We want a hand for our small humanoids, so the labs and schools that buy them can do more than wave. I'm after a left hand first: five fingers, human-looking, tendon-driven. It should wrap round anything from a 10 mm rod to a 50 mm bottle and carry 1.5 kg that way. I need 15 N at the thumb's pad, and 15 N at the four fingers' pads together, both measured 60 mm from the root joints. An open hand should make a fist in 0.6 s. Plan for 3,000 a year at a middle price: buyers will compare it with simple grippers, not with research hands.

The arm can't take much, so stay under 450 g. Keep the hand within 170 mm from the arm's face to the fingertips and 80 mm wide, with a palm no thicker than 40 mm (the open thumb may stick out). The arm ends in a flat face with a centring boss 12 mm across and 0.6 mm high, and four M3 screws round it on a 16 by 6 mm rectangle. It gives us one cable, with 24 to 60 V and RS-485, and the hand may draw 87 W at most. It works indoors in the dry, from -20 to 60 °C, and should last 100,000 grasps. Robots fall and bump into doors, so a knock on the back of the fingers mustn't break anything.

We're a small robot builder. The tooling budget covers plain two-part tools that open in a straight line, with no slides. Assembly is by hand at a bench, and a customer's technician should be able to change a worn tendon.

The designer's answer:

**What the ropes must pull**

The pad force sets the drive. At 60 mm from the root joint, 15 N is 900 N mm, for the thumb alone and for the four fingers together. The open hand is the worst place for the fingers, because a finger's rope gains lever as the joint closes. An open knuckle gives the rope a lever of 5.2 mm and its return spring takes 13.5 N mm, so the fingers need (900 + 4 × 13.5) / 5.2 = 183 N of rope in all. The thumb's base keeps a lever of 5.3 mm, so it needs most when closed, where its spring takes 16 N mm: (900 + 16) / 5.3 = 173 N.

The other load is the grasp itself: 1.5 kg is 14.7 N.

**How many actuators fit the weight**

One actuator per digit would give each finger its own will. The small geared servo that suits this palm weighs 45 g, so three more would add 135 g and take the hand past 450 g. One actuator for everything fails on force. It would have to pull 183 + 173 = 356 N and has 235 N. A drum small enough to make up the difference would stretch the fist to about 0.73 s.

So there are two: one for the thumb and one for the four fingers. Each gives 0.86 N m. Through 27 and 28 teeth and a rope radius of 3.8 mm, that is 0.86 × 28/27 / 0.0038 = 235 N. The margin for friction is 28% at the fingers and 36% at the thumb.

**Packing the palm**

An actuator measures 34.8 × 23.1 × 20 mm. Two stacked front to back fill 40 mm before any wall. End to end, they lengthen the hand by 35 mm, to about 186 mm. Side by side and upright they take 50 mm of width, including a 10 mm gap between them for the gears. Their outputs face inward at opposite ends. The finger drum therefore lies across the palm under the knuckles, and the thumb drum lies behind the thumb.

One A380 frame carries actuators, drums, knuckles and thumb base. It is die-cast, then milled on the seats that matter. Both drums are turned from 7075 and run on 4 mm stubs in PTFE-lined bushes, at under 15 MPa.

**One drum, four fingers**

Four fingers on one drum must not all stop when one touches. Balance bars would share the pull exactly, but they need travel in a palm that is already full. Instead, each finger's rope ends on a compression spring in its fingertip link, which gives 5.5 mm between 8 and 63 N. A finger's share of the pull is 59 N, so the spring works over nearly its whole stroke. A finger takes about 19 mm of rope to reach the palm and the drum winds 24 mm, which leaves 5 mm for the spring. The thumb has its own actuator and needs no such spring.

**Opening, and taking a knock**

A second set of ropes could open the hand, but a blow on the back of a finger would then load the whole drive. Torsion springs open every joint instead. When a finger is knocked from behind, it folds and its rope goes slack. Behind the drums, troughs in the frame lie 0.2 mm outside the flanges, so a slack 0.8 mm rope cannot climb over one there.

The springs also set the order of closing. Leaving the finger's weight aside, a knuckle starts to move at 13.5 / 5.2 = 2.6 N of rope and a tip joint at 7.8 / 2.8 = 2.8 N, so the finger reaches round an object before it curls. The tip's lever is about half the root's, as a force on the pad also has about half the lever there.

**One joint, ten times**

Every joint is a fork over a tongue, with a 3 mm case-hardened pin in a bronze bush. The thumb's rope loads that bush with about 235 / (3 × 8.1) = 10 MPa. The ropes are braided UHMWPE that breaks at 1.2 kN. They run over bronze sheaves eight rope diameters across and, in the fingertip link, round a fixed 2 mm pin.

The fingers stand at 17.5 mm pitch and measure 16.4 mm over their pin heads, so no pin can enter a knuckle between two fitted fingers. The knuckles are therefore cast as two blocks. Each finger's pin goes in from the free side of its block before the blocks are mounted.

**Links from straight-opening tools**

A link in one piece would need slides for its rope way, sheaves and fork. Split down its middle plane, each half leaves a two-part die. Reamed holes and dowel pins bring the halves back together. All five digits share the same links, so each of four half shapes runs at 15,000 a year, which suits die-casting in A380. Cross holes are drilled in jigs. Stop faces that run out into the parting lean 4°, so that the die can shut on them.

Pads, bands and palm skin are compression-moulded NBR, and the pads and bands hide the link screws. The covers are two more castings. The front one has an opening 17 mm wide, which passes over the thumb.

**Power and wires**

The actuators take 12 to 24 V and the arm may bring 60 V, so a board behind them makes 23.5 V for each and links the arm's RS-485 to theirs. One four-pin socket sits in the wrist. No wire crosses a joint. Torque is read from motor current, so there are no touch sensors.

**Putting it together and changing a rope**

Each digit is built on its knuckle block or thumb base, with the rope spliced round its pin before the fingertip link is shut. Drums and actuators go into the frame from the front. The blocks follow, then the board and the covers. Each rope passes through a cross hole in its drum, the actuator winds on five dead turns, and two set screws pinch the tail. All of it is bench work by hand.

To change a rope, the technician takes off the covers (and the board, for the thumb's lock) and unbuttons one side of the pad, which is glued to one half only. With the link's screws and its pivot pin out, the fingertip link opens.

**Check against the brief**

- **Size:** met. The hand is 151 mm long and 70 mm wide, and the palm is 34 mm thick, against 170, 80 and 40 mm.
- **Mass:** the pieces add up to less than 400 g against 450 g. To be weighed.
- **Pad force:** to be tested. With greased pivots I estimate 17 N at the fingers and 18 N at the thumb. Dry, it falls to about 12 N and misses, so the grease is part of the design.
- **Payload of 1.5 kg:** to be tested. A pinch with 15 N on each side and friction of 0.5 holds 15 N, only just enough. The wrapped fingers must supply the margin, a sum still to be done.
- **10 to 50 mm objects:** the fingertips meet the palm before the joints reach their stops, so they can press a thin rod against it. Whether they close far enough round a 50 mm bottle must be drawn out. The hold is to be tested.
- **Fist in 0.6 s:** 19 mm of rope at 39 mm/s takes 0.49 s, and about 0.51 s on a 24 V supply. That leaves 0.09 s for the motor's start and its slowing under load, to be worked out and timed.
- **Supply:** met. The hand draws 1.9 A at 24 V, which is 46 W, and about 52 W at 58 V, against 87 W.
- **Arm interface:** partly open. The wrist has a 12 mm recess 0.8 mm deep and four M3 threads on 16 by 6 mm. The recess still needs a tolerance that clears the boss. The plug needs a hole in the arm's face, 14 mm off centre, which we must ask for.
- **-20 to 60 °C and 100,000 grasps:** to be tested, after working out the motors' heat in a long hold, the springs' fatigue and the ropes' wear on the 2 mm pins.
- **Knocks from behind:** the fingers fold freely. To be tested with falls.
- **Tools without slides:** met. The dies open in a straight line, and the cross holes are drilled afterwards.
- **Changing a tendon:** possible with hand tools and a ready-spliced rope. To be tried by a technician.
- **Price:** not costed. That must come before the tooling.

**Weak spots**

- The gearing resists 3.1 N m, or about 850 N of rope. The frame is already at an estimated 140 MPa with both actuators at full torque, so fingers forced open that hard will bend or even break it. The finger drum needs a clutch that slips first.
- The thumb's rope should slip in its lock first, at an estimated 360 N. The frame must be checked for that pull.
- A finger stopped early uses up its 5.5 mm and then holds the others back. The springs may need more stroke.
- The ropes need retensioning from time to time; the life test must show how often.
- There is no brake, so holding a load relies on motor current and gear friction. If the supply fails, friction alone must keep 1.5 kg off someone's foot. The grip leaves at most 0.86 N m on gearing that resists 3.1 N m, so it should hold, but before release that must be shown with the power cut; if the load slips, the hand needs actuators with a brake inside.
- With the palm facing up, a knuckle must also lift the finger's weight, and the tip may curl first, so its return spring must be made stiffer.
- The joints have no seals.

design.py (build123d, millimetres) builds the pieces and their assembly, and ends with product, the parts list, where each made piece names the folder of its shop programs. Its other words: bodies: what moves as one, the first standing still; joins: how the copies of a body hold; joints: a tree, each at 0 in the pose drawn; stops: copies that meet at the end of a range; couples: gears, screws, belts and cables; springs: their two ends; cables: drawn only; order: each copy with the way it comes from, and how far; show: about six seconds of the product at work; stands: false if it is held, hung or bolted down; mounted: what a wall, door or bench holds; part_of: the larger machine; yearly: how many are made in a year; spec: the ratings, loads, sizes and flows of such a product; drives: what moves each axis; tools: tool points with their payload; tolerances: datums, sizes and fits that matter, by piece. Part 1 of 3:

FILE: design.py
"""Five-finger tendon hand, left: ten joints closed by ropes from two geared actuators and opened by springs."""
import math
from bisect import bisect
from functools import cache
from itertools import accumulate

from build123d import *


DRAFT, SHUT_OFF = 2, 4  # of the die castings, and of a wall that runs out into faces on which the die's halves shut
BASE = (Align.CENTER, Align.CENTER, Align.MIN)
TOP = (Align.CENTER, Align.CENTER, Align.MAX)

# ---------------------------------------------------------------- axes
PITCH = 17.5
FINGER_X = tuple((k - 1.5) * PITCH for k in range(4))  # index to little finger
KNUCKLE_Z = (78, 84, 82, 78)
OUTWARD = (-1, 1, -1, 1)  # the side of each knuckle that is open for its pin, and has its spring
LEAN, CURL = 9, 18  # the open inner link against the palm, the open outer link against the inner
THUMB_X, THUMB_Y, THUMB_Z, THUMB_LEAN = -14.8, -13.8, 12.8, 0.5
INNER_LENGTH = 34.5
KNUCKLE_RANGE, THUMB_RANGE, TIP_RANGE = 88, 42, 105

# ---------------------------------------------------------------- joint: alike at all ten
TONGUE_W, FORK_GAP, SEAT_W = 7.6, 8.4, 14.6  # across a tongue, between the ears, across the seats of the pivot heads
TONGUE_R, SWEEP_R, VAULT_R = 5.9, 6.3, 3
TONGUE_FACE = 163  # the way that the front of a tongue on the palm faces
HEEL_ANGLE = 35  # a tongue's radial stop face
LIP_SLOPE, ROOF_SLOPE = 37, 17  # a fork's bevelled lip, and the vault behind it
STOP_LUG, STOP_LUG_X = (3.5, 6.3), 1.9  # two lugs in the vault meet the tongue's face of a closed knuckle: from and to along it, and their inner side
SLOT_W = 1.6
NOTCH_X, NOTCH_Z, KNUCKLE_NOTCH_Z = 2.5, -1.2, 2.2  # side and front sills of the spring's notch
POCKET_X, POCKET_PLAY = 1.3, 0.2  # the far wall of the spring's pocket, and the room round its coil
PIVOT_D, HEAD_D, HEAD_H, SOCKET_AF, SOCKET_DEPTH = 3, 7, 0.9, 1.5, 1
PIVOT_PLAY, PRESS, BOND, PIN_PRESS = 0.05, 0.03, 0.08, 0.02  # the last: a hole reamed under or over its dowel pin's size
LEAD, JIG_POSITION = 0.3, 0.04  # lead-in of bores, pins and bushes; the zone in which a link's reamed holes lie
CAP_NECK, CAP_STUD, STUD_D, STUD_PITCH, PIN_THREAD = 1, 2.1, 1.6, 0.35, 3
CAP_BLANK_D = STUD_D - 0.65 * STUD_PITCH
BUSH_D, BUSH_L, BUSH_FLANGE_D, BUSH_FLANGE = 4, 8.1, 5.5, 0.25
# Return springs: outside diameter, wire, coils, preload in degrees, x of the first coil. They hold a knuckle open with 13.5 N mm, the thumb's base with 11.5
KNUCKLE_SPRING, THUMB_SPRING, TIP_SPRING = (9, 0.55, 5, 115, -0.8), (9, 0.5, 4, 115, 0.1), (10, 0.45, 4, 135, 0.55)
LEG, COIL_GAP = 6.4, 0.01
# Rollers: radius of the rope on it, x of the rope, diameter of the hub that carries the spring. The tip's radius is half the root's,
# as a force on the pad has half the lever there
TIP_ROLLER, THUMB_ROLLER = (2.8, -0.45, 8.1), (5.3, -0.75, 7.2)
ROLLER_BORE, ROLLER_W, ROLLER_GROOVE, GROOVE_R, ROLLER_END = 4.1, 1.2, 0.3, 0.5, 2.4
ARBOR_D, ARBOR_BORE, ARBOR_L = 7.2, 4.25, 3.6  # carries a knuckle's spring
ROPE_D = 0.8
SHEAVE_D, SHEAVE_W, SHEAVE_BORE, SHEAVE_GROOVE_R, SHEAVE_PLAY = 8 * ROPE_D, 2.4, 2.05, 1.2, 0.15  # the rope's middle runs on its outside diameter
GUIDE_D, GUIDE_L, GUIDE_HOLE, GUIDE_PLAY = 2, 6, 3.5, 0.08  # the sheaves' axles, which also dowel the halves of a link

# ---------------------------------------------------------------- links: fingers and thumb share them
# Rows: z, half width, front, back, widest line, fullness of front and of back
INNER_ROWS = [(-8, 5.4, -6, 6, 0, 2.6, 2.6), (-4, 7.1, -6.7, 7, 0, 2.7, 2.7), (0, 7.5, -7, 7.4, 0, 2.7, 2.8), (7, 7.5, -7.1, 7.8, 0.3, 2.6, 2.9),
              (14, 7.5, -7.1, 8, 0.5, 2.6, 3), (22, 7.5, -6.6, 8, 0.8, 2.7, 3), (29, 7.3, -6.1, 7.5, 0.8, 3, 3), (35, 7, -5.7, 6.6, 0.8, 3.2, 3),
              (42, 6.8, -5.4, 5.6, 0.8, 3.2, 3)]
INNER_EAR = [(-5.8, -6.4, 6), (8.8, -6.4, 7.5), (8.8, 20), (-8.5, 20), (-8.5, 14.5), (-5.8, 10, 4)]
INNER_LIP = (-7.1, 12.5), 1.8  # its edge, and the length of its bevel
SHOULDER, SHOULDER_SLOPE, SHOULDER_R, EDGE_R = (0, 26.9), 22, 1.6, 0.8
INNER_SLOT_Z = 23.7
BAND_T = 0.9
BAND_EDGE = [(-9, 14.3), (-6.3, 13.8, 2), (-3.2, 8.4, 3.5), (6.2, 8.4, 4), (6.2, 26.7, 2), (-4.5, 22.5, 6), (-9, 21.3)]
BAND_GROOVES, BAND_GROOVE_Z, BAND_GROOVE_PITCH = 9, 15.4, 0.7
INNER_GUIDES = (-1.7, 15.8), (0.5, 26)
INNER_SCREWS = (4, 11.7), (-2.6, 21.1)
INNER_HOLLOW = [(1.1, 14.6, 1.2), (5.6, 14.6, 1.5), (5.6, 23.4, 1.5), (0.2, 23, 1.2), (0.2, 19)]
HOLLOW_DEPTH = 4.2
# Bores: place, size, x of the mouth that has a lead-in
OUTER_BORES = [((0, 0), PIVOT_D, SEAT_W / 2)]
INNER_BORES = [*OUTER_BORES, ((0, INNER_LENGTH), BUSH_D, TONGUE_W / 2)]

OUTER_ROWS = [(-7.5, 5.4, -5.2, 5.2, 0, 2.6, 2.6), (-3.5, 7.1, -5.9, 6.4, 0, 2.7, 2.7), (0, 7.5, -6, 6.8, 0, 2.7, 2.8), (6, 7.3, -5.6, 7.2, 0.6, 2.7, 3),
              (13, 7.2, -5.4, 7.4, 1.4, 2.5, 3.2), (18, 7.1, -6.6, 7, 1.2, 2.3, 3.2), (23, 6.9, -7.9, 5.9, 0.4, 2.2, 3.2), (27, 6.7, -8.3, 4.6, -0.4, 2.2, 3.1),
              (31, 6.1, -7.7, 3.1, -1, 2.2, 3), (34.5, 4.8, -6, 1.7, -1.1, 2.1, 2.8), (36.5, 3.1, -3.9, 0.8, -0.9, 2, 2.4), (37.3, 1, -1.7, -0.1, -0.8, 2, 2)]
CORE_ROWS = [(6, 6.3, -4.6, 6.4, 1.5, 2.8, 3), (13, 6, -4.5, 6.6, 2.4, 2.8, 3.2), (18, 5.8, -5.2, 6.3, 2.6, 2.7, 3.2), (23, 5.6, -5.9, 5.3, 1.8, 2.6, 3.2),
             (27, 5.3, -6.3, 4, 0.8, 2.6, 3.2), (31, 4.7, -6.1, 2.6, -0.4, 2.6, 3), (34, 3.6, -4.4, 1.4, -0.7, 2.4, 2.8),
             (35.8, 1.4, -2.4, 0.4, -0.6, 2, 2)]  # under the pad
OUTER_EAR = [(-4.9, -5.9, 5), (8.5, -5.9, 8), (8.5, 39), (-10, 39), (-10, 17), (-4.9, 11, 3)]
OUTER_LIP = (-5.4, 12.4), 6  # the flanks of its bevel lie on the inner link's tongue when the tip is closed
PAD_EDGE = [(-10, 14.4), (-5, 13.5, 2), (-2.2, 8.9, 3), (5.7, 8.7, 4.5), (5.2, 20, 20), (0.2, 32.5, 20), (-1.9, 40), (-10, 40)]
WHORL, WHORL_RINGS, WHORL_PITCH, GROOVE_W, GROOVE_DEPTH = (-8.3, 27), 16, 0.75, 0.3, 0.15
NAIL_Z = 25.5
THREADING_HOLES, THREADING_D, THREADING_NOTCH = (14.6, 21.3), 2.2, (1.7, 0.9, 5)  # the notch beside each: half width, length, floor
OUTER_GUIDE, OUTER_WAY_X = (-1.5, 11.9), 1
OUTER_SCREWS = (2.4, 10.9), (-1.6, 32.8)
SPIGOT_D, SPIGOT_H, SPIGOT_PLAY, SPIGOT_SLOT = 3, 0.7, 0.08, 0.4  # round the screw at the tip; its seat is a slot along the link
PAD_PLUGS, PAD_PLUG_X = (OUTER_SCREWS[0], (2.4, 21)), 4.4  # button the pad's unglued side to the right half
WELL_D, LINK_SCREW_SEAT, SHELL_SCREW_SEAT, SHELL_SCREW_L = 3.2, 1.6, 2, 5  # M1.6
# A finger's overload spring gives 5.5 mm, at 8 to 63 N of rope, while the other fingers close on
CUSHION_AT, CUSHION_TILT, CUSHION_L, CUSHION_FREE, CUSHION_STROKE = (0.45, 13.5), 6, 16, 16.8, 5.5
CUSHION_D, CUSHION_WIRE, CUSHION_COILS = 7.4, 1.1, 6
SLEEVE_FLANGE, SLEEVE_D, SLEEVE_GRIP, SLEEVE_BORE = 0.6, 5, 0.06, 3.3
SLEEVE_STEM = CUSHION_L - CUSHION_STROKE
EYE_PIN_D, EYE_PIN_L, EYE_Z = 1.5, 5, -2.6  # lies across the sleeve, under its flange, in the rope's spliced eye

# ---------------------------------------------------------------- palm
# Rows: z, half width, front, back
SEAM_Y = -0.8
PALM_ROWS = [(-2, 20.2, -10, 11, 2.7, 2.3), (0, 22, -10.8, 12, 2.8, 2.3), (5, 25.4, -12.6, 15, 3.1, 2.6),
             (12, 28.9, -14, 17.8, 3.7, 2.9), (20, 31.5, -14.5, 19, 4, 2.9),
             (30, 33.5, -14.4, 19.4, 4.1, 2.9), (45, 34.8, -14, 19.2, 4.1, 2.9), (56, 34.8, -13.3, 18.4, 4.1, 2.9),
             (65, 34.5, -11.4, 16.8, 4.2, 2.9), (72, 33.8, -10.1, 15.3, 4.2, 2.9)]
DECK_Z = 65.2  # where the knuckle blocks sit
CREST = [(-37, 64.9), (-30, 64.9, 30), (-4.5, 70, 55), (28, 64.9, 60), (37, 64.9)]
SKIN_T, PALM_WALL, BACK_WALL, FLOOR_T, STRIP_H = 1, 1.3, 1.3, 1.5, 1.8
WINDOW_W = 17
WINDOW_Z, WINDOW_R, RIM_W, COLLAR_Y = (5.3, 26.4), 2.5, 1.3, -10.8
RIB_CENTRE, RIB_R, RIB_PITCH, RIB_DEPTH, RIB_END_X = (39, 103), 47.3, 3.55, 0.35, 31
RIB_STARTS = (10, 4, -1, -6, -10, -14, -17, -19, -21, -23, -25, -26, -26, -12, -8)  # x at which each rib fades out
SIDE_SCREWS = [(side * 31.3, z) for side in (-1, 1) for z in (37, 46)]
TOP_SCREW_Z = 60.8
TOP_SCREWS = [(side * 12.5, TOP_SCREW_Z) for side in (-1, 1)]
WRIST_SCREWS, WRIST_BOSS_D, WRIST_BOSS_Y, PILOT_DEPTH = [(side * 7.8, 6.5) for side in (-1, 1)], 4.4, 11.2, 0.8  # the frame's two bosses pilot the back shell
BOSS_D, TOP_BOSS_D, TOP_SEAT = 5.2, 6.4, 1.4
CREST_SCREWS = [(side * PITCH, -4.9) for side in (-1, 1)]  # sunk in the outer valleys, into two lugs of the palm shell
CREST_SEAT, CREST_LUG = 1.2, (4, 3, -3.1)  # the lug's width, height and end

# ---------------------------------------------------------------- knuckle blocks and thumb base
BLOCK_DRAFT, SEAM_GAP, BEVEL, TONGUE_RUN = 0.8, 0.25, 0.6, 4.2
SLOT_ENDS, SLOT_SILL_Y = (67.4, 71, 69.6, 68.2), -9.3
VALLEYS = (67.6, 3.2, 3.2), (68.8, 3.2, 4.4), (71.3, 4.4, 4.4), (68, 4.4, 3.8), (67.6, 3.2, 3.2)  # floor at the front, radii of its two corners
HEEL_Y, BLOCK_BACK = 6.9, ((7.5, 74), (18, 63))
KNUCKLE_GUIDE, KNOCK_OUT_D = (-4.1, -6.9), 1.5  # its hole is 2 wide on the side where the pin goes in
BLOCK_SCREWS, BLOCK_DOWEL, BLOCK_DOWEL_HOLE, BLOCK_SEAT = ((7.7, 10.3), (17.5, 7.6)), (22.6, 8.5), 3.2, 2
THUMB_BROW, THUMB_BROW_R, THUMB_SLOT_Y = (-12.3, 0), 4.4, -10.3  # top of the bright face, its rounding, end of its slot
THUMB_SHOULDER = (6.4, -9.9)  # the corner of a shoulder beside it; the fork's ears stop on these when the joint is closed
THUMB_SCREW_X, THUMB_SCREW_Z, THUMB_SCREW_L, THUMB_THREAD = 2.3, 6.3, 12, 4.8
THUMB_FOOT_W, THUMB_FOOT_TOP = 9.2, -6.8  # its foot sits in a slot of the frame
THUMB_UNDERSIDE = [(-12.3, -2.3), (-7.1, -2.5), (-6.6, -10.1), (2.1, -10.1), (2.3, -12.4)]
THUMB_BACK = [(7.1, -5.2), (9.6, -7.7), (9.8, -12.4)]

# ---------------------------------------------------------------- drives
MODULE, PINION_TEETH, WHEEL_TEETH, GEAR_W, GEAR_X, BACKLASH, PINION_PLAY = 0.6, 27, 28, 3.3, 1.4, 0.06, 0.04
CENTRES, WHEEL_R = MODULE * (PINION_TEETH + WHEEL_TEETH) / 2, MODULE * (WHEEL_TEETH + 2) / 2
DRIVE_Y, FINGER_DRUM_Z = 1, 59.7
ACTUATOR_L, ACTUATOR_W, CASE_H, COVER_H, COVER, SHAFT_L, SHAFT_D, SHAFT_FLAT = 34.8, 23.1, 20, 4.5, (30.6, 18), 3.3, 5, 2
SHAFT_SCREW_D, SHAFT_THREAD = 3, 5.6
ACTUATOR_SPAN, ACTUATOR_X, ACTUATOR_SCREW = ACTUATOR_L - ACTUATOR_W, 5, 8
OUTPUT_D, OUTPUT_DEPTH, PLUG, PLUG_Y, PLUG_X, PLUG_DEPTH = 8, 3, (7.4, 2.2, 4.6), 7.3, 5.5, 3
FINGER_MOTOR_Z = FINGER_DRUM_Z - CENTRES
THUMB_MOTOR_Z = FINGER_MOTOR_Z - ACTUATOR_SPAN
THUMB_DRUM_Z = THUMB_MOTOR_Z - CENTRES
ACTUATOR_Z = (FINGER_MOTOR_Z + THUMB_MOTOR_Z) / 2
BARREL_D, DRUM_FLANGE_D, WHEEL_SEAT_D, WHEEL_FLAT, DRUM_COLLAR_D, DRUM_COLLAR, NOSE_D, NOSE_L = 6.8, 8.7, 9.6, 4.4, 10.6, 1, 6.8, 0.3
DRUM_FLAT = WHEEL_FLAT - BOND / 2
BEARING_D, BEARING_W, BEARING_FLANGE_D, BEARING_FLANGE, BEARING_PLAY = 5.5, 4, 9, 0.75, 0.04  # flanged plain bush of 4 x 5.5 x 4, ISO 3547
STUB_D, STUB_L, STUB_DEPTH, STUB_THREAD, END_PLAY = 4, 8, 4.4, 4, 0.1
STUB_HOLE_D, STUB_HOLE, STUB_LEDGE = STUB_D - 0.2, STUB_DEPTH + 0.3, STUB_DEPTH - 0.3  # a stub's chamfer stops on the ledge where the reamer ends
FINGER_BEARING_X, THUMB_BEARING_X = (-29.2, 29.2), (-19, 1.4)  # the faces that the bearings' flanges seat on
FINGER_BARRELS, THUMB_BARREL = [(-27.2, -19.2), (-15.8, -7.6), (7.6, 15.8), (19.2, 27.2)], (-15.2, -8)
FINGER_ANCHORS, THUMB_ANCHOR, ANCHOR_D, GRUB_L, PINCH = (-20.6, -14.4, 14.4, 20.6), -9.4, 1.1, 3, 0.5  # two set screws pinch each rope in its cross hole
DRUM_TILTS = 180 / WHEEL_TEETH, -540 / WHEEL_TEETH  # a key reaches the fingers' locking screws from the front, and the thumb's from behind, under the board
DEAD_TURNS = 5  # whole ones
ROPE_R = (BARREL_D + ROPE_D) / 2
FINGER_PULL, THUMB_PULL = 24, 12  # a finger takes 19 mm of rope to reach the palm, and its overload spring 5 more at full pull

# ---------------------------------------------------------------- frame, wrist and board
FRAME_FRONT, FRAME_PARTING, FRAME_BACK, FRAME_DRAFT, FRAME_STOCK, FRAME_CUTTER = -5, 6.5, 12.8, 1.5, 0.6, 4
CHEEK_X, CHEEK_T, CHEEK_Z = ACTUATOR_X + CASE_H, 3.2, (19.5, 49.5)
FOOT_X, FOOT_Z, STRUT, HORN_X, HORN_Z, BEAM_Z = 18.6, 9, (24.6, 11.6), 31.4, 52.1, 56.3
RELIEF_Z, MESH_LIFT = 24.5, 1.3  # the left cheek is cast clear of its actuator up to here; an actuator is slid so far into mesh
BEAM_PLAN = (28.4, 9.9), (23.2, FRAME_BACK)  # the beam's ends follow the back shell
KEEPER_R = DRUM_FLANGE_D / 2 + 0.2  # a trough behind each drum, too close for a slack turn to cross another or a flange
KEEPER_X, KEEPER_LIPS, THUMB_KEEPER_LIP, THUMB_KEEPER_Z, KEY_HOLE_D = 6.8, (4.6, 2.5), 3.6, 19.5, 2.2
RIB_X, COVE_R = CHEEK_X + 0.3, 3  # the inner face of the rib behind each cheek, and the radius in which the cheek's top runs into it
RELIEF_FLOOR, RELIEF_R = 20.4, 1.5
RELIEF = [(COVER_H - CHEEK_X - 0.4, THUMB_KEEPER_Z), (COVER_H - CHEEK_X - 0.8, RELIEF_FLOOR), (-RIB_X, RELIEF_FLOOR, RELIEF_R)]
POST_RIB, POST_RIB_Y = [(-21, 9), (-14.8, 9), (-14.8, THUMB_KEEPER_Z), *RELIEF, (-RIB_X, ACTUATOR_Z + 1), (-CHEEK_X - CHEEK_T, ACTUATOR_Z + 1),
                        (-CHEEK_X - CHEEK_T, CHEEK_Z[0], 3)], 8.6  # ties the left cheek and the thumb drum's left post to the foot
LUG_X, LUG_Z, WHEEL_ROOM, WHEEL_GAP, DECK_THREAD, DECK_DOWEL, BOSS_THREAD = 4.5, 27.5, (-5.5, -0.6), 0.6, 6.7, 3.9, 4.2
PLATE_T, PLATE_X, PLATE_Y, PLATE_R, PLATE_THREAD = 2.5, 19.8, (-7.5, 9.5), (6, 10.5), 5
WRIST_HOLES = [(x, DRIVE_Y + y) for x in (-8, 8) for y in (-3, 3)]  # four M3 threads for the arm, 6.5 long, in the frame's foot behind the plate
BLIND_WRIST_HOLE, WRIST_THREAD = WRIST_HOLES[1], 6.5  # under the thumb drum's trough
REGISTER_D, REGISTER_DEPTH, PLATE_SCREW_X = 12, 0.8, 3.4
# Push-pull socket of size 00 for mounting from behind: thread M7 x 0.5 with two flats, and a slotted ring nut
SOCKET_X, SOCKET_D, SOCKET_FLATS, SOCKET_FLANGE_D, SOCKET_FLANGE, SOCKET_SEAT, SOCKET_L, SOCKET_PLAY = 14, 7, 6.3, 8, 1.2, 8.5, 13.7, 0.1
NUT_D, NUT_H = 8.4, 1.5
BOARD_X, BOARD_Y, BOARD_Z, BOARD_TAB, BOARD_T = 18, FRAME_BACK + 0.4, (15, 56.4), (8.4, 63.6), 0.8  # it stands on two bosses and a post
BOARD_SCREWS, BOARD_BOSS_D = [(-3, TOP_SCREW_Z), (2.1, 26.2)], 4.8
BOARD_POST, BOARD_POST_D = (2.9, 19.2), 3  # takes the push on the plugs
BOARD_PLUG_X, LEAD_T = 11.4, 1  # the actuators plug in on either side of the supply


# ================================================================ shaping helpers
def tan(angle):
    return math.tan(math.radians(angle))


def turned(point, angle, about=(0, 0)):
    """A point of a side view, turned toward the palm and set off from about."""
    c, s = math.cos(math.radians(angle)), math.sin(math.radians(angle))
    return about[0] + point[0] * c - point[1] * s, about[1] + point[0] * s + point[1] * c


def front_plane(y):
    """A plane with x and z as its axes, that faces the front."""
    return Plane.XZ.offset(-y)


def outline(corners, plane=Plane.XY):
    """A face through corners (u, v) or (u, v, radius)."""
    if sum(a[0] * b[1] - a[1] * b[0] for a, b in zip(corners, corners[1:] + corners[:1])) < 0:
        corners = corners[::-1]
    with BuildSketch() as sketch:
        Polygon(*[c[:2] for c in corners], align=None)
        for u, v, radius in (c for c in corners if len(c) == 3):
            fillet(sketch.vertices().sort_by_distance((u, v, 0))[0], radius)
    return plane * sketch.face()


def drafted(corners, depth, plane=Plane.YZ, angle=DRAFT):
    """A cast prism that narrows away from its plane, or widens at a negative angle."""
    with BuildPart() as prism:
        extrude(outline(corners, plane), depth)
        draft([f for f in prism.faces() if abs(f.normal_at().dot(plane.z_dir)) < 0.5], plane, angle if depth > 0 else -angle)
    return prism.part


def stop_face(part, angle):
    """The face of a half link that looks that way in the side view."""
    return max(part.faces().filter_by(GeomType.PLANE), key=lambda f: f.normal_at().dot(Vector(0, *turned((1, 0), angle))))


def rods(places, d, length, plane, end_d=None):
    """Round pins that stand on a plane: holes, bosses and counterbores."""
    with BuildPart(plane) as pins:
        with Locations(*places):
            Cone(d / 2, end_d / 2, length, align=BASE) if end_d else Cylinder(d / 2, length, align=BASE)
    return pins.part


def drilled(at, along, d, depth, tip=None):
    """A blind hole that ends in the point of its drill."""
    tip = tip or d
    with BuildPart(Plane(at, z_dir=along)) as hole:
        Cylinder(d / 2, depth, align=BASE)
        with Locations((0, 0, depth)):
            Cone(tip / 2, 0, 0.3 * tip, align=BASE)
    return hole.part


def tapped(at, along, d, pitch, thread):
    """A blind thread, and the drilled hole under it."""
    return drilled(at, along, d - pitch, thread + 2 * pitch) + rods([(0, 0)], d, thread, Plane(at, z_dir=along))


def countersunk(at, along, d, head_d, length):
    """A hole with a mouth of 90 degrees: the seat of a countersunk screw, or a lead-in."""
    with BuildPart(Plane(at, z_dir=along)) as hole:
        Cylinder(d / 2, length, align=BASE)
        with Locations((0, 0, -1)):
            Cone(head_d / 2 + 1, 0, head_d / 2 + 1, align=BASE)
    return hole.part


def lead_in(at, along, d):
    return countersunk(at, along, d, d + 2 * LEAD, 2 * LEAD)


def turned_part(corners):
    """A solid of revolution about z through corners (radius, z)."""
    with BuildPart() as part:
        revolve(outline(corners, Plane.XZ), Axis.Z)
    return part.part


def bow(low, high, crown, height, n_low, n_high, count):
    """Points and end directions of a half oval that stands on low and high, with draft at both feet."""
    fine = []
    for k in range(601):
        n, reach = (n_low, low - crown) if k < 300 else (n_high, high - crown)
        rise = math.sin(k * math.pi / 600) ** (2 / n) if 0 < k < 600 else 0
        lean = math.copysign(tan(DRAFT) * abs(height) * rise, reach)
        fine.append(Vector(crown + (reach - lean) * abs(math.cos(k * math.pi / 600)) ** (2 / n), height * rise))
    run = [0, *accumulate((b - a).length for a, b in zip(fine, fine[1:]))]
    spots = [(bisect(run, s := run[-1] * k / count) - 1, s) for k in range(1, count)]
    points = [fine[0], *(fine[i] + (fine[i + 1] - fine[i]) * ((s - run[i]) / (run[i + 1] - run[i])) for i, s in spots), fine[-1]]
    return points, [Vector(tan(DRAFT), way * math.copysign(1, height)).normalized() * (run[-1] / count) for way in (1, -1)]


def between(rows, steps, s):
    """The row at s, on curves that pass through the given rows and never overshoot them."""
    rates = [[(v - u) / h for u, v in zip(a, b)] for a, b, h in zip(rows, rows[1:], steps)]
    slopes = [rates[0], *([2 * p * q / (p + q) if p * q > 0 else 0 for p, q in zip(a, b)] for a, b in zip(rates, rates[1:])), rates[-1]]
    k = 0
    while k < len(steps) - 1 and s > steps[k]:
        s, k = s - steps[k], k + 1
    t, h = s / steps[k], steps[k]
    return [(1 + 2 * t) * (1 - t) ** 2 * a + t * (1 - t) ** 2 * h * p + t * t * (3 - 2 * t) * b + t * t * (t - 1) * h * q
            for a, b, p, q in zip(rows[k], rows[k + 1], slopes[k], slopes[k + 1])]


def row_at(rows, z):
    return between(rows, [b[0] - a[0] for a, b in zip(rows, rows[1:])], z - rows[0][0])


def even(rows, wall, count):
    """Rows at even steps, a wall inside the given ones."""
    steps = [math.hypot(b[0] - a[0], max(abs(v - u) for u, v in zip(a[1:4], b[1:4]))) for a, b in zip(rows, rows[1:])]
    out = [between(rows, steps, k * sum(steps) / (count - 1)) for k in range(count)]
    near = [(out[max(k - 1, 0)], out[min(k + 1, count - 1)]) for k in range(count)]
    inset = lambda a, b, i: wall * min(math.hypot(1, (b[i] - a[i]) / (b[0] - a[0])), 2)
    return [(r[0], r[1] - inset(*n, 1), r[2] + inset(*n, 2), r[3] - inset(*n, 3), *r[4:]) for r, n in zip(out, near)]


def link_body(rows, wall=0):
    """The smooth body of a link along z, parted at x = 0."""
    wires = []
    for z, half, front, back, crown, n_front, n_back in even(rows, wall, 20):
        sides = [bow(front, back, crown, side * half, n_front, n_back, 12) for side in (1, -1)]
        wires.append(Wire([Edge.make_spline([(p.Y, p.X, z) for p in points], [(w.Y, w.X, 0) for w in ways], parameters=list(range(13)), scale=False)
                           for points, ways in sides]))
    return Solid.make_loft(wires)


def palm_section(z, half, front, back, n_front, n_back):
    sides = [bow(-half, half, 0, y - SEAM_Y, n, n, 22) for y, n in ((front, n_front), (back, n_back))]
    return Wire([Edge.make_spline([(p.X, SEAM_Y + p.Y, z) for p in points], ways, parameters=list(range(23)), scale=False) for points, ways in sides])


@cache
def palm_body(wall=0):
    """The smooth body of the palm, or the room a wall inside it."""
    return Solid.make_loft([palm_section(*row) for row in even(PALM_ROWS, wall, 16)])


def palm_face_y(x, z):
    _, half, front, _, n, _ = row_at(PALM_ROWS, z)
    return SEAM_Y + (front - SEAM_Y) * max(1 - abs(x / (half - tan(DRAFT) * (SEAM_Y - front))) ** n, 0.05) ** (1 / n)


def rim_edges(part, keep):
    """The edges of a half link's sculpted faces, off the parting plane."""
    return [e for f in part.faces().filter_by(GeomType.BSPLINE) for e in f.edges() if e.center().X > 0.1 and keep(e.center())]


# ================================================================ features that the links share
TONGUE_SIDE = Plane.YZ.offset(TONGUE_W / 2)  # the stop faces of fork and tongue lean from here


def vault(corners, ends, stop=None):
    """Half of a room between two ears, rounded along the roof that runs between ends. The die shuts where its stop face runs out."""
    with BuildPart() as room:
        add(drafted(corners, FORK_GAP / 2))
        if stop:
            draft(stop_face(room.part, stop + 90), TONGUE_SIDE, SHUT_OFF)
        fillet(room.edges().sort_by_distance((FORK_GAP / 2, (ends[0][0] + ends[1][0]) / 2, (ends[0][1] + ends[1][1]) / 2))[0], VAULT_R)
    return room.part


@cache
def fork_room(lip, lip_l, lean, spring, ear_end):
    """The room between a fork's ears: the lip's bevel, a vault back to the wall that the spring's leg presses on, the stop face, and a lead-in."""
    leg_wall, crown = spring[0] / 2, turned((lip_l, 0), -LIP_SLOPE, lip)
    wall = turned((leg_wall, math.sqrt(SWEEP_R ** 2 - leg_wall ** 2)), -LEAN)
    top = Axis((*crown, 0), (*turned((1, 0), -ROOF_SLOPE), 0)).intersect(Axis((*wall, 0), (*turned((0, 1), -LEAN), 0)))
    stop = [turned((r, 0), HEEL_ANGLE - lean) for r in (SWEEP_R, 12)]
    roof, bevel = [turned((-6, 0), -ROOF_SLOPE, crown), (top.X, top.Y)], [turned((run, 0), -LIP_SLOPE, lip) for run in (-4, lip_l + 4)]
    with BuildPart() as room:
        add(vault([roof[0], (roof[0][0], -10), (stop[1][0], -10), stop[1], stop[0], wall, roof[1]], roof, HEEL_ANGLE - lean))
        add(vault([bevel[0], (bevel[0][0], 0), (bevel[1][0], 0), bevel[1]], bevel))
        add(drafted([(-8, -9.5), (9, -9.5), (9, ear_end + 3 * LEAD), (-8, ear_end + 3 * LEAD)], 2 * LEAD, Plane.YZ.offset(FORK_GAP / 2), 60))
    return room.part


def spring_pocket(z, spring, front=-9, lean=0, sill=NOTCH_Z):
    """Corners of the room for a return spring in a tongue whose pivot lies at z, with the slot of the fixed leg."""
    r = spring[0] / 2 + POCKET_PLAY
    low, high = (turned((spring[0] / 2, h), lean, (0, z)) for h in (-LEG - 0.4, 9))
    return [(front, z + sill), (-r, z + sill), (-r, z - 1.5), (0.8 - r, z - 3.1), (-2.2, z - r), (low[0] - 1.5, z - r), (low[0] - 1.5, low[1]), low, high, (front, high[1])]


def cover_zone(edge):
    """The zone that a band or pad covers, on both sides of a link."""
    with BuildPart() as zone:
        add(drafted(edge, 9, angle=-DRAFT))
        mirror(about=Plane.YZ)
    return zone.part


def guide_size(right):
    """A guide pin is pressed into the left half, and the right half slips over it."""
    return GUIDE_D + (GUIDE_PLAY if right else -PIN_PRESS)


def wells(places, floor):
    """Cast holes that open to the outside of a right half."""
    return rods(places, WELL_D + 2 * (floor - LINK_SCREW_SEAT) * tan(DRAFT), 9 - floor, Plane.YZ.offset(floor), WELL_D + 2 * (9 - LINK_SCREW_SEAT) * tan(DRAFT))


def cross_holes(places, d):
    return rods(places, d, 20, Plane.YZ.offset(-10))


def head_seat():
    return rods([(0, 0)], HEAD_D + 0.4, 1, Plane.YZ.offset(SEAT_W / 2), HEAD_D + 3)


# ================================================================ inner link
@cache
def inner_skin(wall=0):
    return link_body(INNER_ROWS, wall)


@cache
def inner_blank():
    """The outside of an inner half: ear, body, shoulder and tongue, with the band's recess."""
    pivot = (0, INNER_LENGTH)
    with BuildPart() as side:
        with BuildSketch(Plane.YZ):
            add(outline(INNER_EAR))
            add(outline([(-8.5, 20), (8.8, 20), (8.8, INNER_LENGTH + 8.8 * tan(HEEL_ANGLE)), pivot, (-TONGUE_R, INNER_LENGTH), (-8.5, INNER_LENGTH - 6)]))
            with Locations(pivot):
                Circle(TONGUE_R)
        extrude(amount=9)
        draft([f for f in side.faces() if abs(f.normal_at().X) < 0.5], Plane.YZ, DRAFT)
        draft(stop_face(side.part, HEEL_ANGLE + 90), TONGUE_SIDE, SHUT_OFF)
    across = Plane((0, *SHOULDER), x_dir=(1, 0, 0), z_dir=(0, *turned((-1, 0), SHOULDER_SLOPE)))
    with BuildPart() as half:
        add(inner_skin())
        add(side.part, mode=Mode.INTERSECT)
        extrude(outline([(TONGUE_W / 2, 0, SHOULDER_R), (10, -6.4 * tan(10)), (10, 20), (TONGUE_W / 2, 20)], across), 20, both=True, mode=Mode.SUBTRACT)
        fillet(rim_edges(half.part, lambda c: c.Z < 10), EDGE_R)
        fillet(rim_edges(half.part, lambda c: 22 < c.Z < INNER_LENGTH and c.X > TONGUE_W / 2 - 0.05), EDGE_R)
        add(cover_zone(BAND_EDGE) - inner_skin(BAND_T), mode=Mode.SUBTRACT)
        add(head_seat(), mode=Mode.SUBTRACT)
    return half.part


SHEAVE_ROOM_R, SHEAVE_ROOM_X = SHEAVE_D / 2 + POCKET_PLAY, SHEAVE_W / 2 + SHEAVE_PLAY


@cache
def stop_lug():
    near, far = (turned((TONGUE_R, run), TONGUE_FACE - LEAN - KNUCKLE_RANGE) for run in STOP_LUG)
    return drafted([near, far, (far[0] - 1.6, 12), (3.4, 12), (3.4, 8.6)], STOP_LUG_X - FORK_GAP / 2 - 0.1, Plane.YZ.offset(FORK_GAP / 2 + 0.1), 0.6)


def inner_rooms(right):
    """What the core forms in an inner half: fork, the rooms of both sheaves and the rope's way past them, slot, hollow, and the pocket of spring or roller."""
    (y0, z0), (y1, z1), pivot, lean = *INNER_GUIDES, (0, INNER_LENGTH), CURL - LEAN
    lip_y, lip_z = INNER_LIP[0]
    ways = [[(lip_y + 0.7, 8), (y0 + 3.6, 8), (y0 + 4.3, z0), (y0 - 1.4, z0), (y0 - 1.4, lip_z + 0.5), (lip_y + 0.7, lip_z - 0.5)],
            [(y1, z1 - 4), (y1 + 3.4, z1 - 4), (y1 + 4.1, z1), (y1 + 3.5, z1 + 2.6), (y1 + 1.5, z1 + 4.2), (y1 - 3, z1 + 4.2)]]
    slot = [(-9, INNER_SLOT_Z), (-3.6, INNER_SLOT_Z), (y1, z1), (0, INNER_LENGTH + 8), (-9, INNER_LENGTH + 8)]
    roller = [turned(corner, lean, pivot) for corner in ((-4.6, -5.5), (3, -5.5), (3, 9), (-4.6, 9))]
    pocket = drafted(spring_pocket(INNER_LENGTH, TIP_SPRING, lean=lean), NOTCH_X + POCKET_PLAY, angle=0.6) if right else drafted(roller, POCKET_X)
    return [fork_room(*INNER_LIP, LEAN, KNUCKLE_SPRING, INNER_EAR[0][1]) - stop_lug(), *(drafted(way, SHEAVE_ROOM_X) for way in ways),
            *rods(INNER_GUIDES, 2 * SHEAVE_ROOM_R + 0.1, SHEAVE_ROOM_X, Plane.YZ, 2 * SHEAVE_ROOM_R).solids(),
            drafted(slot, SLOT_W / 2), drafted(INNER_HOLLOW, HOLLOW_DEPTH, angle=4), pocket]


def half_link(casting, rooms, screws, bores, guides, guide_x, right):
    """A half as drilled: the right one has clearance holes for the screws, the left one their threads."""
    with BuildPart() as half:
        add(casting)
        for room in rooms:
            add(room, mode=Mode.SUBTRACT)
        for spot, d, mouth in bores:
            add(cross_holes([spot], d), mode=Mode.SUBTRACT)
            add(lead_in((mouth, *spot), (-1, 0, 0), d), mode=Mode.SUBTRACT)
        for spot in guides:
            add(drilled((0, *spot), (1, 0, 0), guide_size(right), GUIDE_HOLE), mode=Mode.SUBTRACT)
            add(lead_in((guide_x, *spot), (1, 0, 0), guide_size(right)), mode=Mode.SUBTRACT)
        add(cross_holes(screws, 1.8 if right else 1.6), mode=Mode.SUBTRACT)
        if not right:
            mirror(about=Plane.YZ, mode=Mode.REPLACE)
    return half.part


def inner_half(right):
    """What the cavity and the core form, and what is drilled."""
    casting = inner_blank() - wells(INNER_SCREWS, LINK_SCREW_SEAT) if right else inner_blank()
    return casting, inner_rooms(right), INNER_SCREWS, INNER_BORES, INNER_GUIDES, SHEAVE_ROOM_X, right


def make_inner_half_right():
    return half_link(*inner_half(True))


def make_inner_half_left():
    return half_link(*inner_half(False))


def band_grooves():
    with BuildPart() as grooves:
        with Locations(*[(0, -1, BAND_GROOVE_Z + k * BAND_GROOVE_PITCH) for k in range(BAND_GROOVES)]):
            Box(20, 8, GROOVE_W, align=(Align.CENTER, Align.MAX, Align.CENTER))
        add(inner_skin(GROOVE_DEPTH), mode=Mode.SUBTRACT)
    return grooves.part


@cache
def band_outside():
    with BuildPart() as band:
        add(inner_skin())
        add(cover_zone(BAND_EDGE), mode=Mode.INTERSECT)
        add(band_grooves(), mode=Mode.SUBTRACT)
    return band.part


def make_grip_band():
    with BuildPart() as band:
        add(band_outside())
        add(inner_skin(BAND_T), mode=Mode.SUBTRACT)
    return band.part


# ================================================================ outer link
@cache
def outer_skin(wall=0):
    return link_body(OUTER_ROWS if not wall else OUTER_ROWS[:-1], wall)


@cache
def outer_core():
    return link_body(CORE_ROWS)


@cache
def outer_blank():
    """The outside of an outer half: ear, back and nail, and the core that carries the pad."""
    with BuildPart() as half:
        add(outer_skin())
        add(drafted(OUTER_EAR, 9), mode=Mode.INTERSECT)
        fillet(rim_edges(half.part, lambda c: c.Z < 10), EDGE_R)
        add(cover_zone(PAD_EDGE) - outer_core(), mode=Mode.SUBTRACT)
        nail_line = drafted([(3.6, NAIL_Z - 0.1), (8, NAIL_Z + 1.4), (8, NAIL_Z + 1.6), (3.6, NAIL_Z + 0.1)], 6, angle=-0.6).moved(Pos(0, 0, -0.5))
        add(nail_line - outer_skin(GROOVE_DEPTH), mode=Mode.SUBTRACT)
        add(head_seat(), mode=Mode.SUBTRACT)
    return half.part


CUSHION = Pos(0, *CUSHION_AT) * Rot(CUSHION_TILT, 0, 0)


def spigot():
    return rods([OUTER_SCREWS[1]], SPIGOT_D - 0.06, SPIGOT_H, Plane.YZ.offset(-SPIGOT_H), SPIGOT_D)


def spigot_seat():
    with BuildPart() as seat:
        with BuildSketch(Plane.YZ), Locations(OUTER_SCREWS[1]):
            SlotCenterToCenter(SPIGOT_SLOT, SPIGOT_D + SPIGOT_PLAY, rotation=90)
        extrude(amount=SPIGOT_H + SPIGOT_PLAY, taper=DRAFT)
    return seat.part


def outer_rooms():
    """What the core forms in an outer half: fork, the rope's way round the guide pin, the overload spring's chamber and the two threading holes."""
    y, z = OUTER_GUIDE
    rope_way = [(y - 2.6, 7), (y + 2.5, 7), (y + 2.5, z + 2.2), (y - 2.1, z + 2.2), (y - 2.1, z)]
    chamber = rods([(0, 0)], CUSHION_D + 2 * SHEAVE_PLAY, CUSHION_L + SLEEVE_FLANGE + 0.1, Plane.XY).moved(CUSHION)
    holes = rods([(0, z) for z in THREADING_HOLES], THREADING_D, 9, front_plane(10))
    half, length, floor = THREADING_NOTCH
    notches = [drafted([(floor, z - length), (9, z - length), (9, z), (floor, z)], half) for z in (z - THREADING_D / 4 for z in THREADING_HOLES)]
    return [fork_room(*OUTER_LIP, CURL, TIP_SPRING, OUTER_EAR[0][1]), drafted(rope_way, OUTER_WAY_X), chamber, *holes.solids(), *notches]


def outer_half(right):
    """What the cavity and the core form, and what is drilled. The right half's spigot enters the left."""
    if right:
        casting, rooms = outer_blank() - wells(OUTER_SCREWS, LINK_SCREW_SEAT) - wells(PAD_PLUGS[1:], PAD_PLUG_X) + spigot(), outer_rooms()
    else:
        casting, rooms = outer_blank(), [*outer_rooms(), spigot_seat()]
    return casting, rooms, OUTER_SCREWS, OUTER_BORES, [OUTER_GUIDE], OUTER_WAY_X, right


def make_outer_half_right():
    return half_link(*outer_half(True))


def make_outer_half_left():
    return half_link(*outer_half(False))


def whorl_grooves():
    """Concentric grooves like a fingerprint's, that run on round the sides of the pad."""
    with BuildPart() as grooves:
        with BuildSketch(Plane((0, *WHORL), x_dir=(0, 0, 1), z_dir=(1, 0, 0))):
            for k in range(WHORL_RINGS, 0, -1):
                Circle(k * WHORL_PITCH + GROOVE_W / 2)
                Circle(k * WHORL_PITCH - GROOVE_W / 2, mode=Mode.SUBTRACT)
            Rectangle(40, 20, align=(Align.CENTER, Align.MAX), mode=Mode.INTERSECT)
        revolve(axis=Axis((0, *WHORL), (0, 0, 1)))
        add(outer_skin(GROOVE_DEPTH), mode=Mode.SUBTRACT)
    return grooves.part


@cache
def pad_outside():
    with BuildPart() as pad:
        add(outer_skin())
        add(cover_zone(PAD_EDGE), mode=Mode.INTERSECT)
        add(whorl_grooves(), mode=Mode.SUBTRACT)
    return pad.part


@cache
def pad_inside():
    return outer_core() - wells(PAD_PLUGS, PAD_PLUG_X)


def make_tip_pad():
    with BuildPart() as pad:
        add(pad_outside())
        add(pad_inside(), mode=Mode.SUBTRACT)
    return pad.part


# ================================================================ knuckle blocks and thumb base
def tongue_profile(pivot_z, lean=0):
    """Corners of a tongue on the palm, from the top of its front face over the nose to the stop face, and the nose's middle."""
    on = lambda r, angle: turned((r, 0), angle, (0, pivot_z))
    stop = HEEL_ANGLE + lean - 1  # the fork's stop face has draft, and meets this one at its edges
    return on(TONGUE_R, TONGUE_FACE), on(TONGUE_R, 90), on(TONGUE_R, stop), on(HEEL_Y / math.cos(math.radians(stop)), stop)


def knuckle_section(x, z):
    touch, nose, root, heel = tongue_profile(z)
    toe = (touch[0] + (touch[1] - 63) * tan(TONGUE_FACE), 63)
    with BuildLine(Plane.YZ.offset(x)) as line:
        Line(toe, touch)
        ThreePointArc(touch, nose, root)
        Polyline(root, heel, *BLOCK_BACK, toe)
    return line.wire()


def valley(k):
    """The room beside the tongues, open to the front and the back."""
    floor, r_left, r_right = VALLEYS[k]
    wall = lambda i, z: TONGUE_W / 2 - 0.05 - (z - KNUCKLE_Z[i]) * tan(BLOCK_DRAFT)
    left = [(-42, floor), (-42, 95)] if k == 0 else [(FINGER_X[k - 1] + wall(k - 1, floor), floor, r_left), (FINGER_X[k - 1] + wall(k - 1, 95), 95)]
    right = [(42, 95), (42, floor)] if k == 4 else [(FINGER_X[k] - wall(k, 95), 95), (FINGER_X[k] - wall(k, floor), floor, r_right)]
    way = Vector(0, 1, 0.14 if k in (0, 4) else 0.06)
    return Solid.extrude(outline(left + right, front_plane(-10)).moved(Pos(way * -6)), way * 36)


def sunk(corners, x0, x1, z):
    """A room that a blade of the upper die forms: true to size at z, and wider above."""
    with BuildPart() as room:
        extrude(outline(corners, Plane.YZ.offset(x0)), x1 - x0)
        draft([f for f in room.faces() if abs(f.normal_at().Z) < 0.01], Plane.XY.offset(z), -BLOCK_DRAFT)
    return room.part


def tongue_rooms(slot, pocket, sides, z):
    """Rope slot and spring pocket of a tongue on the palm, about x = 0."""
    half = SLOT_W / 2 - 0.05
    return [sunk(slot, -half, half, z - LEG), sunk(pocket, *sorted(sides), z - LEG)]

@cache
def knuckle_row():
    """Both knuckle blocks as one body."""
    deck = row_at(PALM_ROWS, DECK_Z)
    with BuildPart() as row:
        for k, (x, z) in enumerate(zip(FINGER_X, KNUCKLE_Z)):
            add(Solid.make_loft([knuckle_section(x + run, z) for run in (-TONGUE_RUN if k else -14, TONGUE_RUN if k < 3 else 14)], ruled=True))
            if k < 3:  # the blend to the next tongue
                add(Solid.make_loft([knuckle_section(x + TONGUE_RUN + (PITCH - 2 * TONGUE_RUN) * t, z + (KNUCKLE_Z[k + 1] - z) * t * t * (3 - 2 * t))
                                     for t in (0, 0.2, 0.4, 0.6, 0.8, 1)]))
        add(Solid.make_loft([palm_section(*deck), palm_section(DECK_Z + 27, deck[1] - 3.5, deck[2] + 0.9, deck[3] - 3.5, *deck[4:])], ruled=True),
            mode=Mode.INTERSECT)
        for k in range(5):
            add(valley(k), mode=Mode.SUBTRACT)
        troughs = [f for f in row.faces() if f.geom_type in (GeomType.PLANE, GeomType.EXTRUSION) and abs(f.normal_at().Y) < 0.2 and f.center().Z > DECK_Z + 1]
        edges = [e for f in troughs for e in f.edges()]
        chamfer([e for e in edges if edges.count(e) == 1 and (e.center().Y < 2 or abs(e.center().X) > FINGER_X[-1])], BEVEL)
    return row.part


def sheave_shaft(k):
    """A knuckle's sheave goes up this shaft to its axle, and the rope runs in it. The blade of the rope's slot shuts on its front."""
    x, y, z = FINGER_X[k], KNUCKLE_GUIDE[0], KNUCKLE_Z[k] + KNUCKLE_GUIDE[1]
    with BuildPart() as shaft:
        with BuildSketch(Plane.YZ.offset(x)):
            with BuildLine():
                back, crown, front = (turned((SHEAVE_ROOM_R, 0), angle, (y, z)) for angle in (DRAFT, 90, 180 - SHUT_OFF))
                ThreePointArc(back, crown, front)
                Polyline(front, *((u + (v - DECK_Z + 1) * tan(lean), DECK_Z - 1) for (u, v), lean in ((front, -SHUT_OFF), (back, DRAFT))), back)
            make_face()
        extrude(amount=3, both=True)
        add(drafted([(x + way * SHEAVE_ROOM_X, side) for way, side in ((-1, -12), (1, -12), (1, 3), (-1, 3))], -25, Plane.XY.offset(z + SHEAVE_ROOM_R + 0.1), -0.6),
            mode=Mode.INTERSECT)
    return shaft.part


def block_underside(side):
    """What the lower die forms in a block: the seat of the palm shell, the room of the wheel, and the shafts and hollows under the tongues."""
    under_crest = [(-37, 60), *[(c[0], c[1] + SEAM_GAP, *c[2:]) for c in CREST], (37, 60)]
    rooms = [Solid.extrude(outline(under_crest, front_plane(-18)),
                           (0, 12, 0)) & drafted([(-36, -17), (36, -17), (36, -6.7), (-36, -6.7)], 10, Plane.XY.offset(62), SHUT_OFF)]
    if side > 0:
        wheel = rods([(DRIVE_Y, FINGER_DRUM_Z)], 2 * WHEEL_R + 1, 9, Plane.YZ.offset(-3))
        rooms.append(wheel & drafted([(-2, -12), (5.6, -12), (5.6, 13), (-2, 13)], 10, Plane.XY.offset(DECK_Z - 2), SHUT_OFF))
    for k in range(4):
        if FINGER_X[k] * side > 0:
            x, top = FINGER_X[k], KNUCKLE_Z[k] - LEG - 2
            rooms += [sheave_shaft(k), drafted([(x - 2.1, 0.8, 1), (x + 2.1, 0.8, 1), (x + 2.1, 6.2, 1), (x - 2.1, 6.2, 1)],
                                               top - DECK_Z + 1, Plane.XY.offset(DECK_Z - 1), 3)]
    return rooms


@cache
def block_outside(side):
    """What the upper die forms."""
    with BuildPart() as block:
        add(knuckle_row())
        add(drafted([(side * SEAM_GAP / 2, -20), (side * 45, -20), (side * 45, 25), (side * SEAM_GAP / 2, 25)], 35, Plane.XY.offset(DECK_Z - 1), 0.6),
            mode=Mode.INTERSECT)
        for k in range(4):
            if FINGER_X[k] * side > 0:
                z, end, out = KNUCKLE_Z[k], SLOT_ENDS[k], OUTWARD[k]
                slot = [(-14, end), (SLOT_SILL_Y, end), (-7.8, end - 2.6), (-2.6, end - 2.6), (-2.6, z + 8), (-14, z + 8)]
                for room in tongue_rooms(slot, spring_pocket(z, KNUCKLE_SPRING, -14, sill=KNUCKLE_NOTCH_Z), (-out * POCKET_X, out * NOTCH_X), z):
                    add(room.moved(Pos(FINGER_X[k], 0, 0)), mode=Mode.SUBTRACT)
        for places, d, seat in (([(side * x, y) for x, y in BLOCK_SCREWS], 4.8, BLOCK_SEAT), ([CREST_SCREWS[side > 0]], WELL_D, CREST_SEAT)):
            add(rods(places, d, 25, Plane.XY.offset(DECK_Z + seat), d + 50 * tan(BLOCK_DRAFT)), mode=Mode.SUBTRACT)
    return block.part


KNUCKLE_GUIDE_HOLE = TONGUE_W / 2 + GUIDE_L / 2 + 0.2  # the pin stops where the reamer ends, 0.5 short of this


def knuckle_block(side):
    with BuildPart() as block:
        add(block_outside(side))
        for room in block_underside(side):
            add(room, mode=Mode.SUBTRACT)
        for k in range(4):
            if FINGER_X[k] * side > 0:
                x, z, inward = FINGER_X[k] + OUTWARD[k] * TONGUE_W / 2, KNUCKLE_Z[k], (-OUTWARD[k], 0, 0)
                across, guide = Plane.YZ.offset(FINGER_X[k] - 6), (KNUCKLE_GUIDE[0], z + KNUCKLE_GUIDE[1])
                add(rods([(0, z)], BUSH_D, 12, across), mode=Mode.SUBTRACT)
                add(lead_in((x, 0, z), inward, BUSH_D), mode=Mode.SUBTRACT)
                add(rods([guide], KNOCK_OUT_D, 12, across), mode=Mode.SUBTRACT)
                add(drilled((x + 2 * OUTWARD[k], *guide), inward, GUIDE_D - PIN_PRESS, KNUCKLE_GUIDE_HOLE + 2), mode=Mode.SUBTRACT)
        add(rods([(side * x, y) for x, y in BLOCK_SCREWS], 2.7, 4, Plane.XY.offset(DECK_Z - 1)), mode=Mode.SUBTRACT)
        add(rods([CREST_SCREWS[side > 0]], 1.8, 4, Plane.XY.offset(DECK_Z - 1)), mode=Mode.SUBTRACT)
        dowel_at = (side * BLOCK_DOWEL[0], BLOCK_DOWEL[1], DECK_Z)
        add(drilled(dowel_at, (0, 0, 1), GUIDE_D + PIN_PRESS, BLOCK_DOWEL_HOLE), mode=Mode.SUBTRACT)
        add(lead_in(dowel_at, (0, 0, 1), GUIDE_D + PIN_PRESS), mode=Mode.SUBTRACT)
    return block.part


def make_knuckle_block_index():
    return knuckle_block(-1)


def make_knuckle_block_little():
    return knuckle_block(1)


THUMB_TURN = THUMB_LEAN - LEAN  # of its stop face and spring, against a knuckle's
THUMB_FOOT = THUMB_UNDERSIDE[-1][1]
THUMB_SCREWS = [(side * THUMB_SCREW_X, THUMB_Z - THUMB_SCREW_Z) for side in (-1, 1)]


def thumb_slab(width, z, top, front=-15):
    """A slice of the thumb base that is width across at z, and narrows upward to top."""
    half = width / 2 + (z - THUMB_FOOT) * tan(BLOCK_DRAFT)
    return drafted([(-half, front), (half, front), (half, 12), (-half, 12)], top - THUMB_FOOT, Plane.XY.offset(THUMB_FOOT), BLOCK_DRAFT)


@cache
def thumb_side():
    """A tongue like a knuckle's, along z, whose palm side rises into the arch of the opening."""
    dip, nose, root, heel = tongue_profile(0, THUMB_TURN)
    with BuildPart() as base:
        with BuildSketch(Plane.YZ):
            with BuildLine():
                Polyline(root, heel, *THUMB_BACK, *THUMB_UNDERSIDE[::-1], (THUMB_BROW[0] + 0.1, THUMB_BROW[1]), dip)
                ThreePointArc(dip, nose, root)
            make_face()
        extrude(amount=8, both=True)
    return base.part


def thumb_shoulders():
    """Their sloping ends lie where the front edges of the fork's ears come to when the joint is closed."""
    (x, y), edge = THUMB_SHOULDER, INNER_EAR[0][0] + FORK_GAP / 2 * tan(DRAFT)
    low, high = (turned((edge, run), THUMB_LEAN + THUMB_RANGE) for run in (3, 5.8))
    with BuildPart() as shoulders:
        add(drafted([(-x, -7.1), (-x, y), (-NOTCH_X, THUMB_BROW[0] + 0.2), (NOTCH_X, THUMB_BROW[0] + 0.2), (x, y), (x, -7.1)], 5, Plane.XY.offset(-3)))
        extrude(outline([low, high, (-13, -1.2), (-13, -3), (low[0], -3)], Plane.YZ), 8, both=True, mode=Mode.INTERSECT)
        add(thumb_side(), mode=Mode.INTERSECT)
    return shoulders.part


@cache
def thumb_base_casting():
    r = THUMB_ROLLER[0] + ROPE_D / 2 + POCKET_PLAY
    slot = [(THUMB_SLOT_Y, 8), (THUMB_SLOT_Y + 0.3, -1), (-3, -1.6), (-3, 8)]
    roller = [(-r - 1, 8), (-r - 1, 0.5), (-r, -1), (-r, -4), (-2.2, 0.4 - r), (2.2, 0.4 - r), (r - 0.4, -2.2), (r - 0.4, 8)]
    with BuildPart() as base:
        add(thumb_side() & thumb_slab(TONGUE_W - 0.1, 0, 8))
        chamfer([e for e in base.edges() if abs(e.center().X) > NOTCH_X and e.center().Y < 2 and e.center().Z > THUMB_BROW[1] + 0.1], BEVEL)
        add(drafted([(-5, 12), (5, 12), *((x, THUMB_BROW[0] - 0.4, THUMB_BROW_R) for x in (5, -5))], 22, Plane.XY.offset(THUMB_FOOT - 1), BLOCK_DRAFT),
            mode=Mode.INTERSECT)
        add(thumb_side() & thumb_slab(THUMB_FOOT_W, THUMB_FOOT, THUMB_FOOT_TOP, THUMB_UNDERSIDE[-2][0] + 0.3))
        add(thumb_shoulders())
        for room in tongue_rooms(slot, spring_pocket(0, THUMB_SPRING, -5.5, THUMB_TURN), (THUMB_ROLLER[1], NOTCH_X), 0):
            add(room, mode=Mode.SUBTRACT)
        add(sunk(roller, THUMB_ROLLER[1] - ROLLER_W / 2 - POCKET_PLAY, THUMB_ROLLER[1] + ROLLER_W / 2 + POCKET_PLAY, -LEG), mode=Mode.SUBTRACT)
    return base.part


def thumb_rope_way():
    """The window in the foot, which the rope crosses on a slant without touching it."""
    x = THUMB_ROLLER[1]
    return drafted([(x - 1.5, -5.7, 1), (x + 1.5, -5.7, 1), (x + 1.5, 1.1, 1), (x - 1.5, 1.1, 1)], 7.5, Plane.XY.offset(THUMB_UNDERSIDE[2][1] - 1), 1)


def make_thumb_base():
    with BuildPart() as base:
        add(thumb_base_casting())
        add(thumb_rope_way(), mode=Mode.SUBTRACT)
        add(cross_holes([(0, 0)], BUSH_D), mode=Mode.SUBTRACT)
        add(lead_in((TONGUE_W / 2, 0, 0), (-1, 0, 0), BUSH_D), mode=Mode.SUBTRACT)
        for spot in THUMB_SCREWS:
            add(tapped((*spot, THUMB_FOOT), (0, 0, 1), 2.5, 0.45, THUMB_THREAD), mode=Mode.SUBTRACT)
    return base.part


# ================================================================ palm shells and skin
def window(grow=0):
    """Corners of the thumb's arched opening."""
    half, (low, high) = WINDOW_W / 2 + grow, WINDOW_Z
    return [(THUMB_X - half, low - grow, WINDOW_R + grow), (THUMB_X + half, low - grow, WINDOW_R + grow),
            (THUMB_X + half, high + grow, half - 0.2), (THUMB_X - half, high + grow, half - 0.2)]


def plate_outline(gap=0):
    x, (front, back), (r_front, r_back) = PLATE_X + gap, PLATE_Y, PLATE_R
    return [(-x, front - gap, r_front + gap), (x, front - gap, r_front + gap), (x, back + gap, r_back + gap), (-x, back + gap, r_back + gap)]


def shell_zone(side):
    """What a shell spans on its side of the seam: from the wrist face to the crest, or to the deck."""
    plane = front_plane(SEAM_Y)
    top = CREST[::-1] if side < 0 else [(37, DECK_Z - SEAM_GAP), (-37, DECK_Z - SEAM_GAP)]
    return drafted([(-37, 0), (37, 0), *top], -side * 22, plane, 0.6)


def shell_room(wall):
    """The room inside a shell, above its floor."""
    return palm_body(wall) & drafted([(-40, FLOOR_T), (40, FLOOR_T), (40, 80), (-40, 80)], 22, front_plane(SEAM_Y), 0.6).mirror(front_plane(SEAM_Y)).fuse(
        drafted([(-40, FLOOR_T), (40, FLOOR_T), (40, 80), (-40, 80)], 22, front_plane(SEAM_Y), 0.6))


def wrist_opening():
    return Solid.extrude(outline(plate_outline(SEAM_GAP), Plane.XY.offset(-2)), (0, 0, PLATE_T + 2.2))


@cache
def skin_zone():
    """Where the palm shell is covered: all but the strip at the wrist and the rim round the thumb."""
    with BuildPart() as zone:
        add(drafted([(-40, STRIP_H), (40, STRIP_H), (40, 80), (-40, 80)], 24, front_plane(2), -0.6))
        add(drafted(window(RIM_W + 0.1), 20, front_plane(-4), 1), mode=Mode.SUBTRACT)
    return zone.part


def palm_ribs():
    """Curved flutes that fade out at both ends."""
    flutes = []
    for k, start in enumerate(RIB_STARTS):
        r = RIB_R + k * RIB_PITCH
        end = min(RIB_END_X, row_at(PALM_ROWS, RIB_CENTRE[1] - r + 0.5)[1] - 3)
        first, last = (math.asin((x - RIB_CENTRE[0]) / r) for x in (start, end))
        sections = []
        for i in range(11):
            angle, fade = first + (last - first) * i / 10, min(1, 1.5 * math.sin(math.pi * i / 10))
            points = []
            for out, sink in ((-1.65, -0.1), (-0.4, RIB_DEPTH), (1.65, -0.1)):
                x, z = RIB_CENTRE[0] + (r + out) * math.sin(angle), RIB_CENTRE[1] - (r + out) * math.cos(angle)
                points.append(Vector(x, palm_face_y(x, z) + sink - (RIB_DEPTH + 0.15) * (1 - fade), z))
            lid = (points[0] + points[2]) / 2 - Vector(0, 1.5, 0)
            sections.append(Wire([Edge.make_spline(points), Edge.make_line(points[2], lid), Edge.make_line(lid, points[0])]))
        flutes.append(Solid.make_loft(sections))
    return flutes


@cache
def skin_outside():
    with BuildPart() as skin:
        add(palm_body())
        add(shell_zone(-1), mode=Mode.INTERSECT)
        add(skin_zone(), mode=Mode.INTERSECT)
        add(palm_ribs(), mode=Mode.SUBTRACT)
    return skin.part


def make_palm_skin():
    with BuildPart() as skin:
        add(skin_outside())
        add(palm_body(SKIN_T), mode=Mode.SUBTRACT)
    return skin.part


@cache
def palm_outside():
    with BuildPart() as shell:
        add(palm_body())
        add(shell_zone(-1), mode=Mode.INTERSECT)
        add(skin_zone() - palm_body(SKIN_T), mode=Mode.SUBTRACT)
        add(drafted(window(), 20, front_plane(-5), -0.8), mode=Mode.SUBTRACT)
    return shell.part
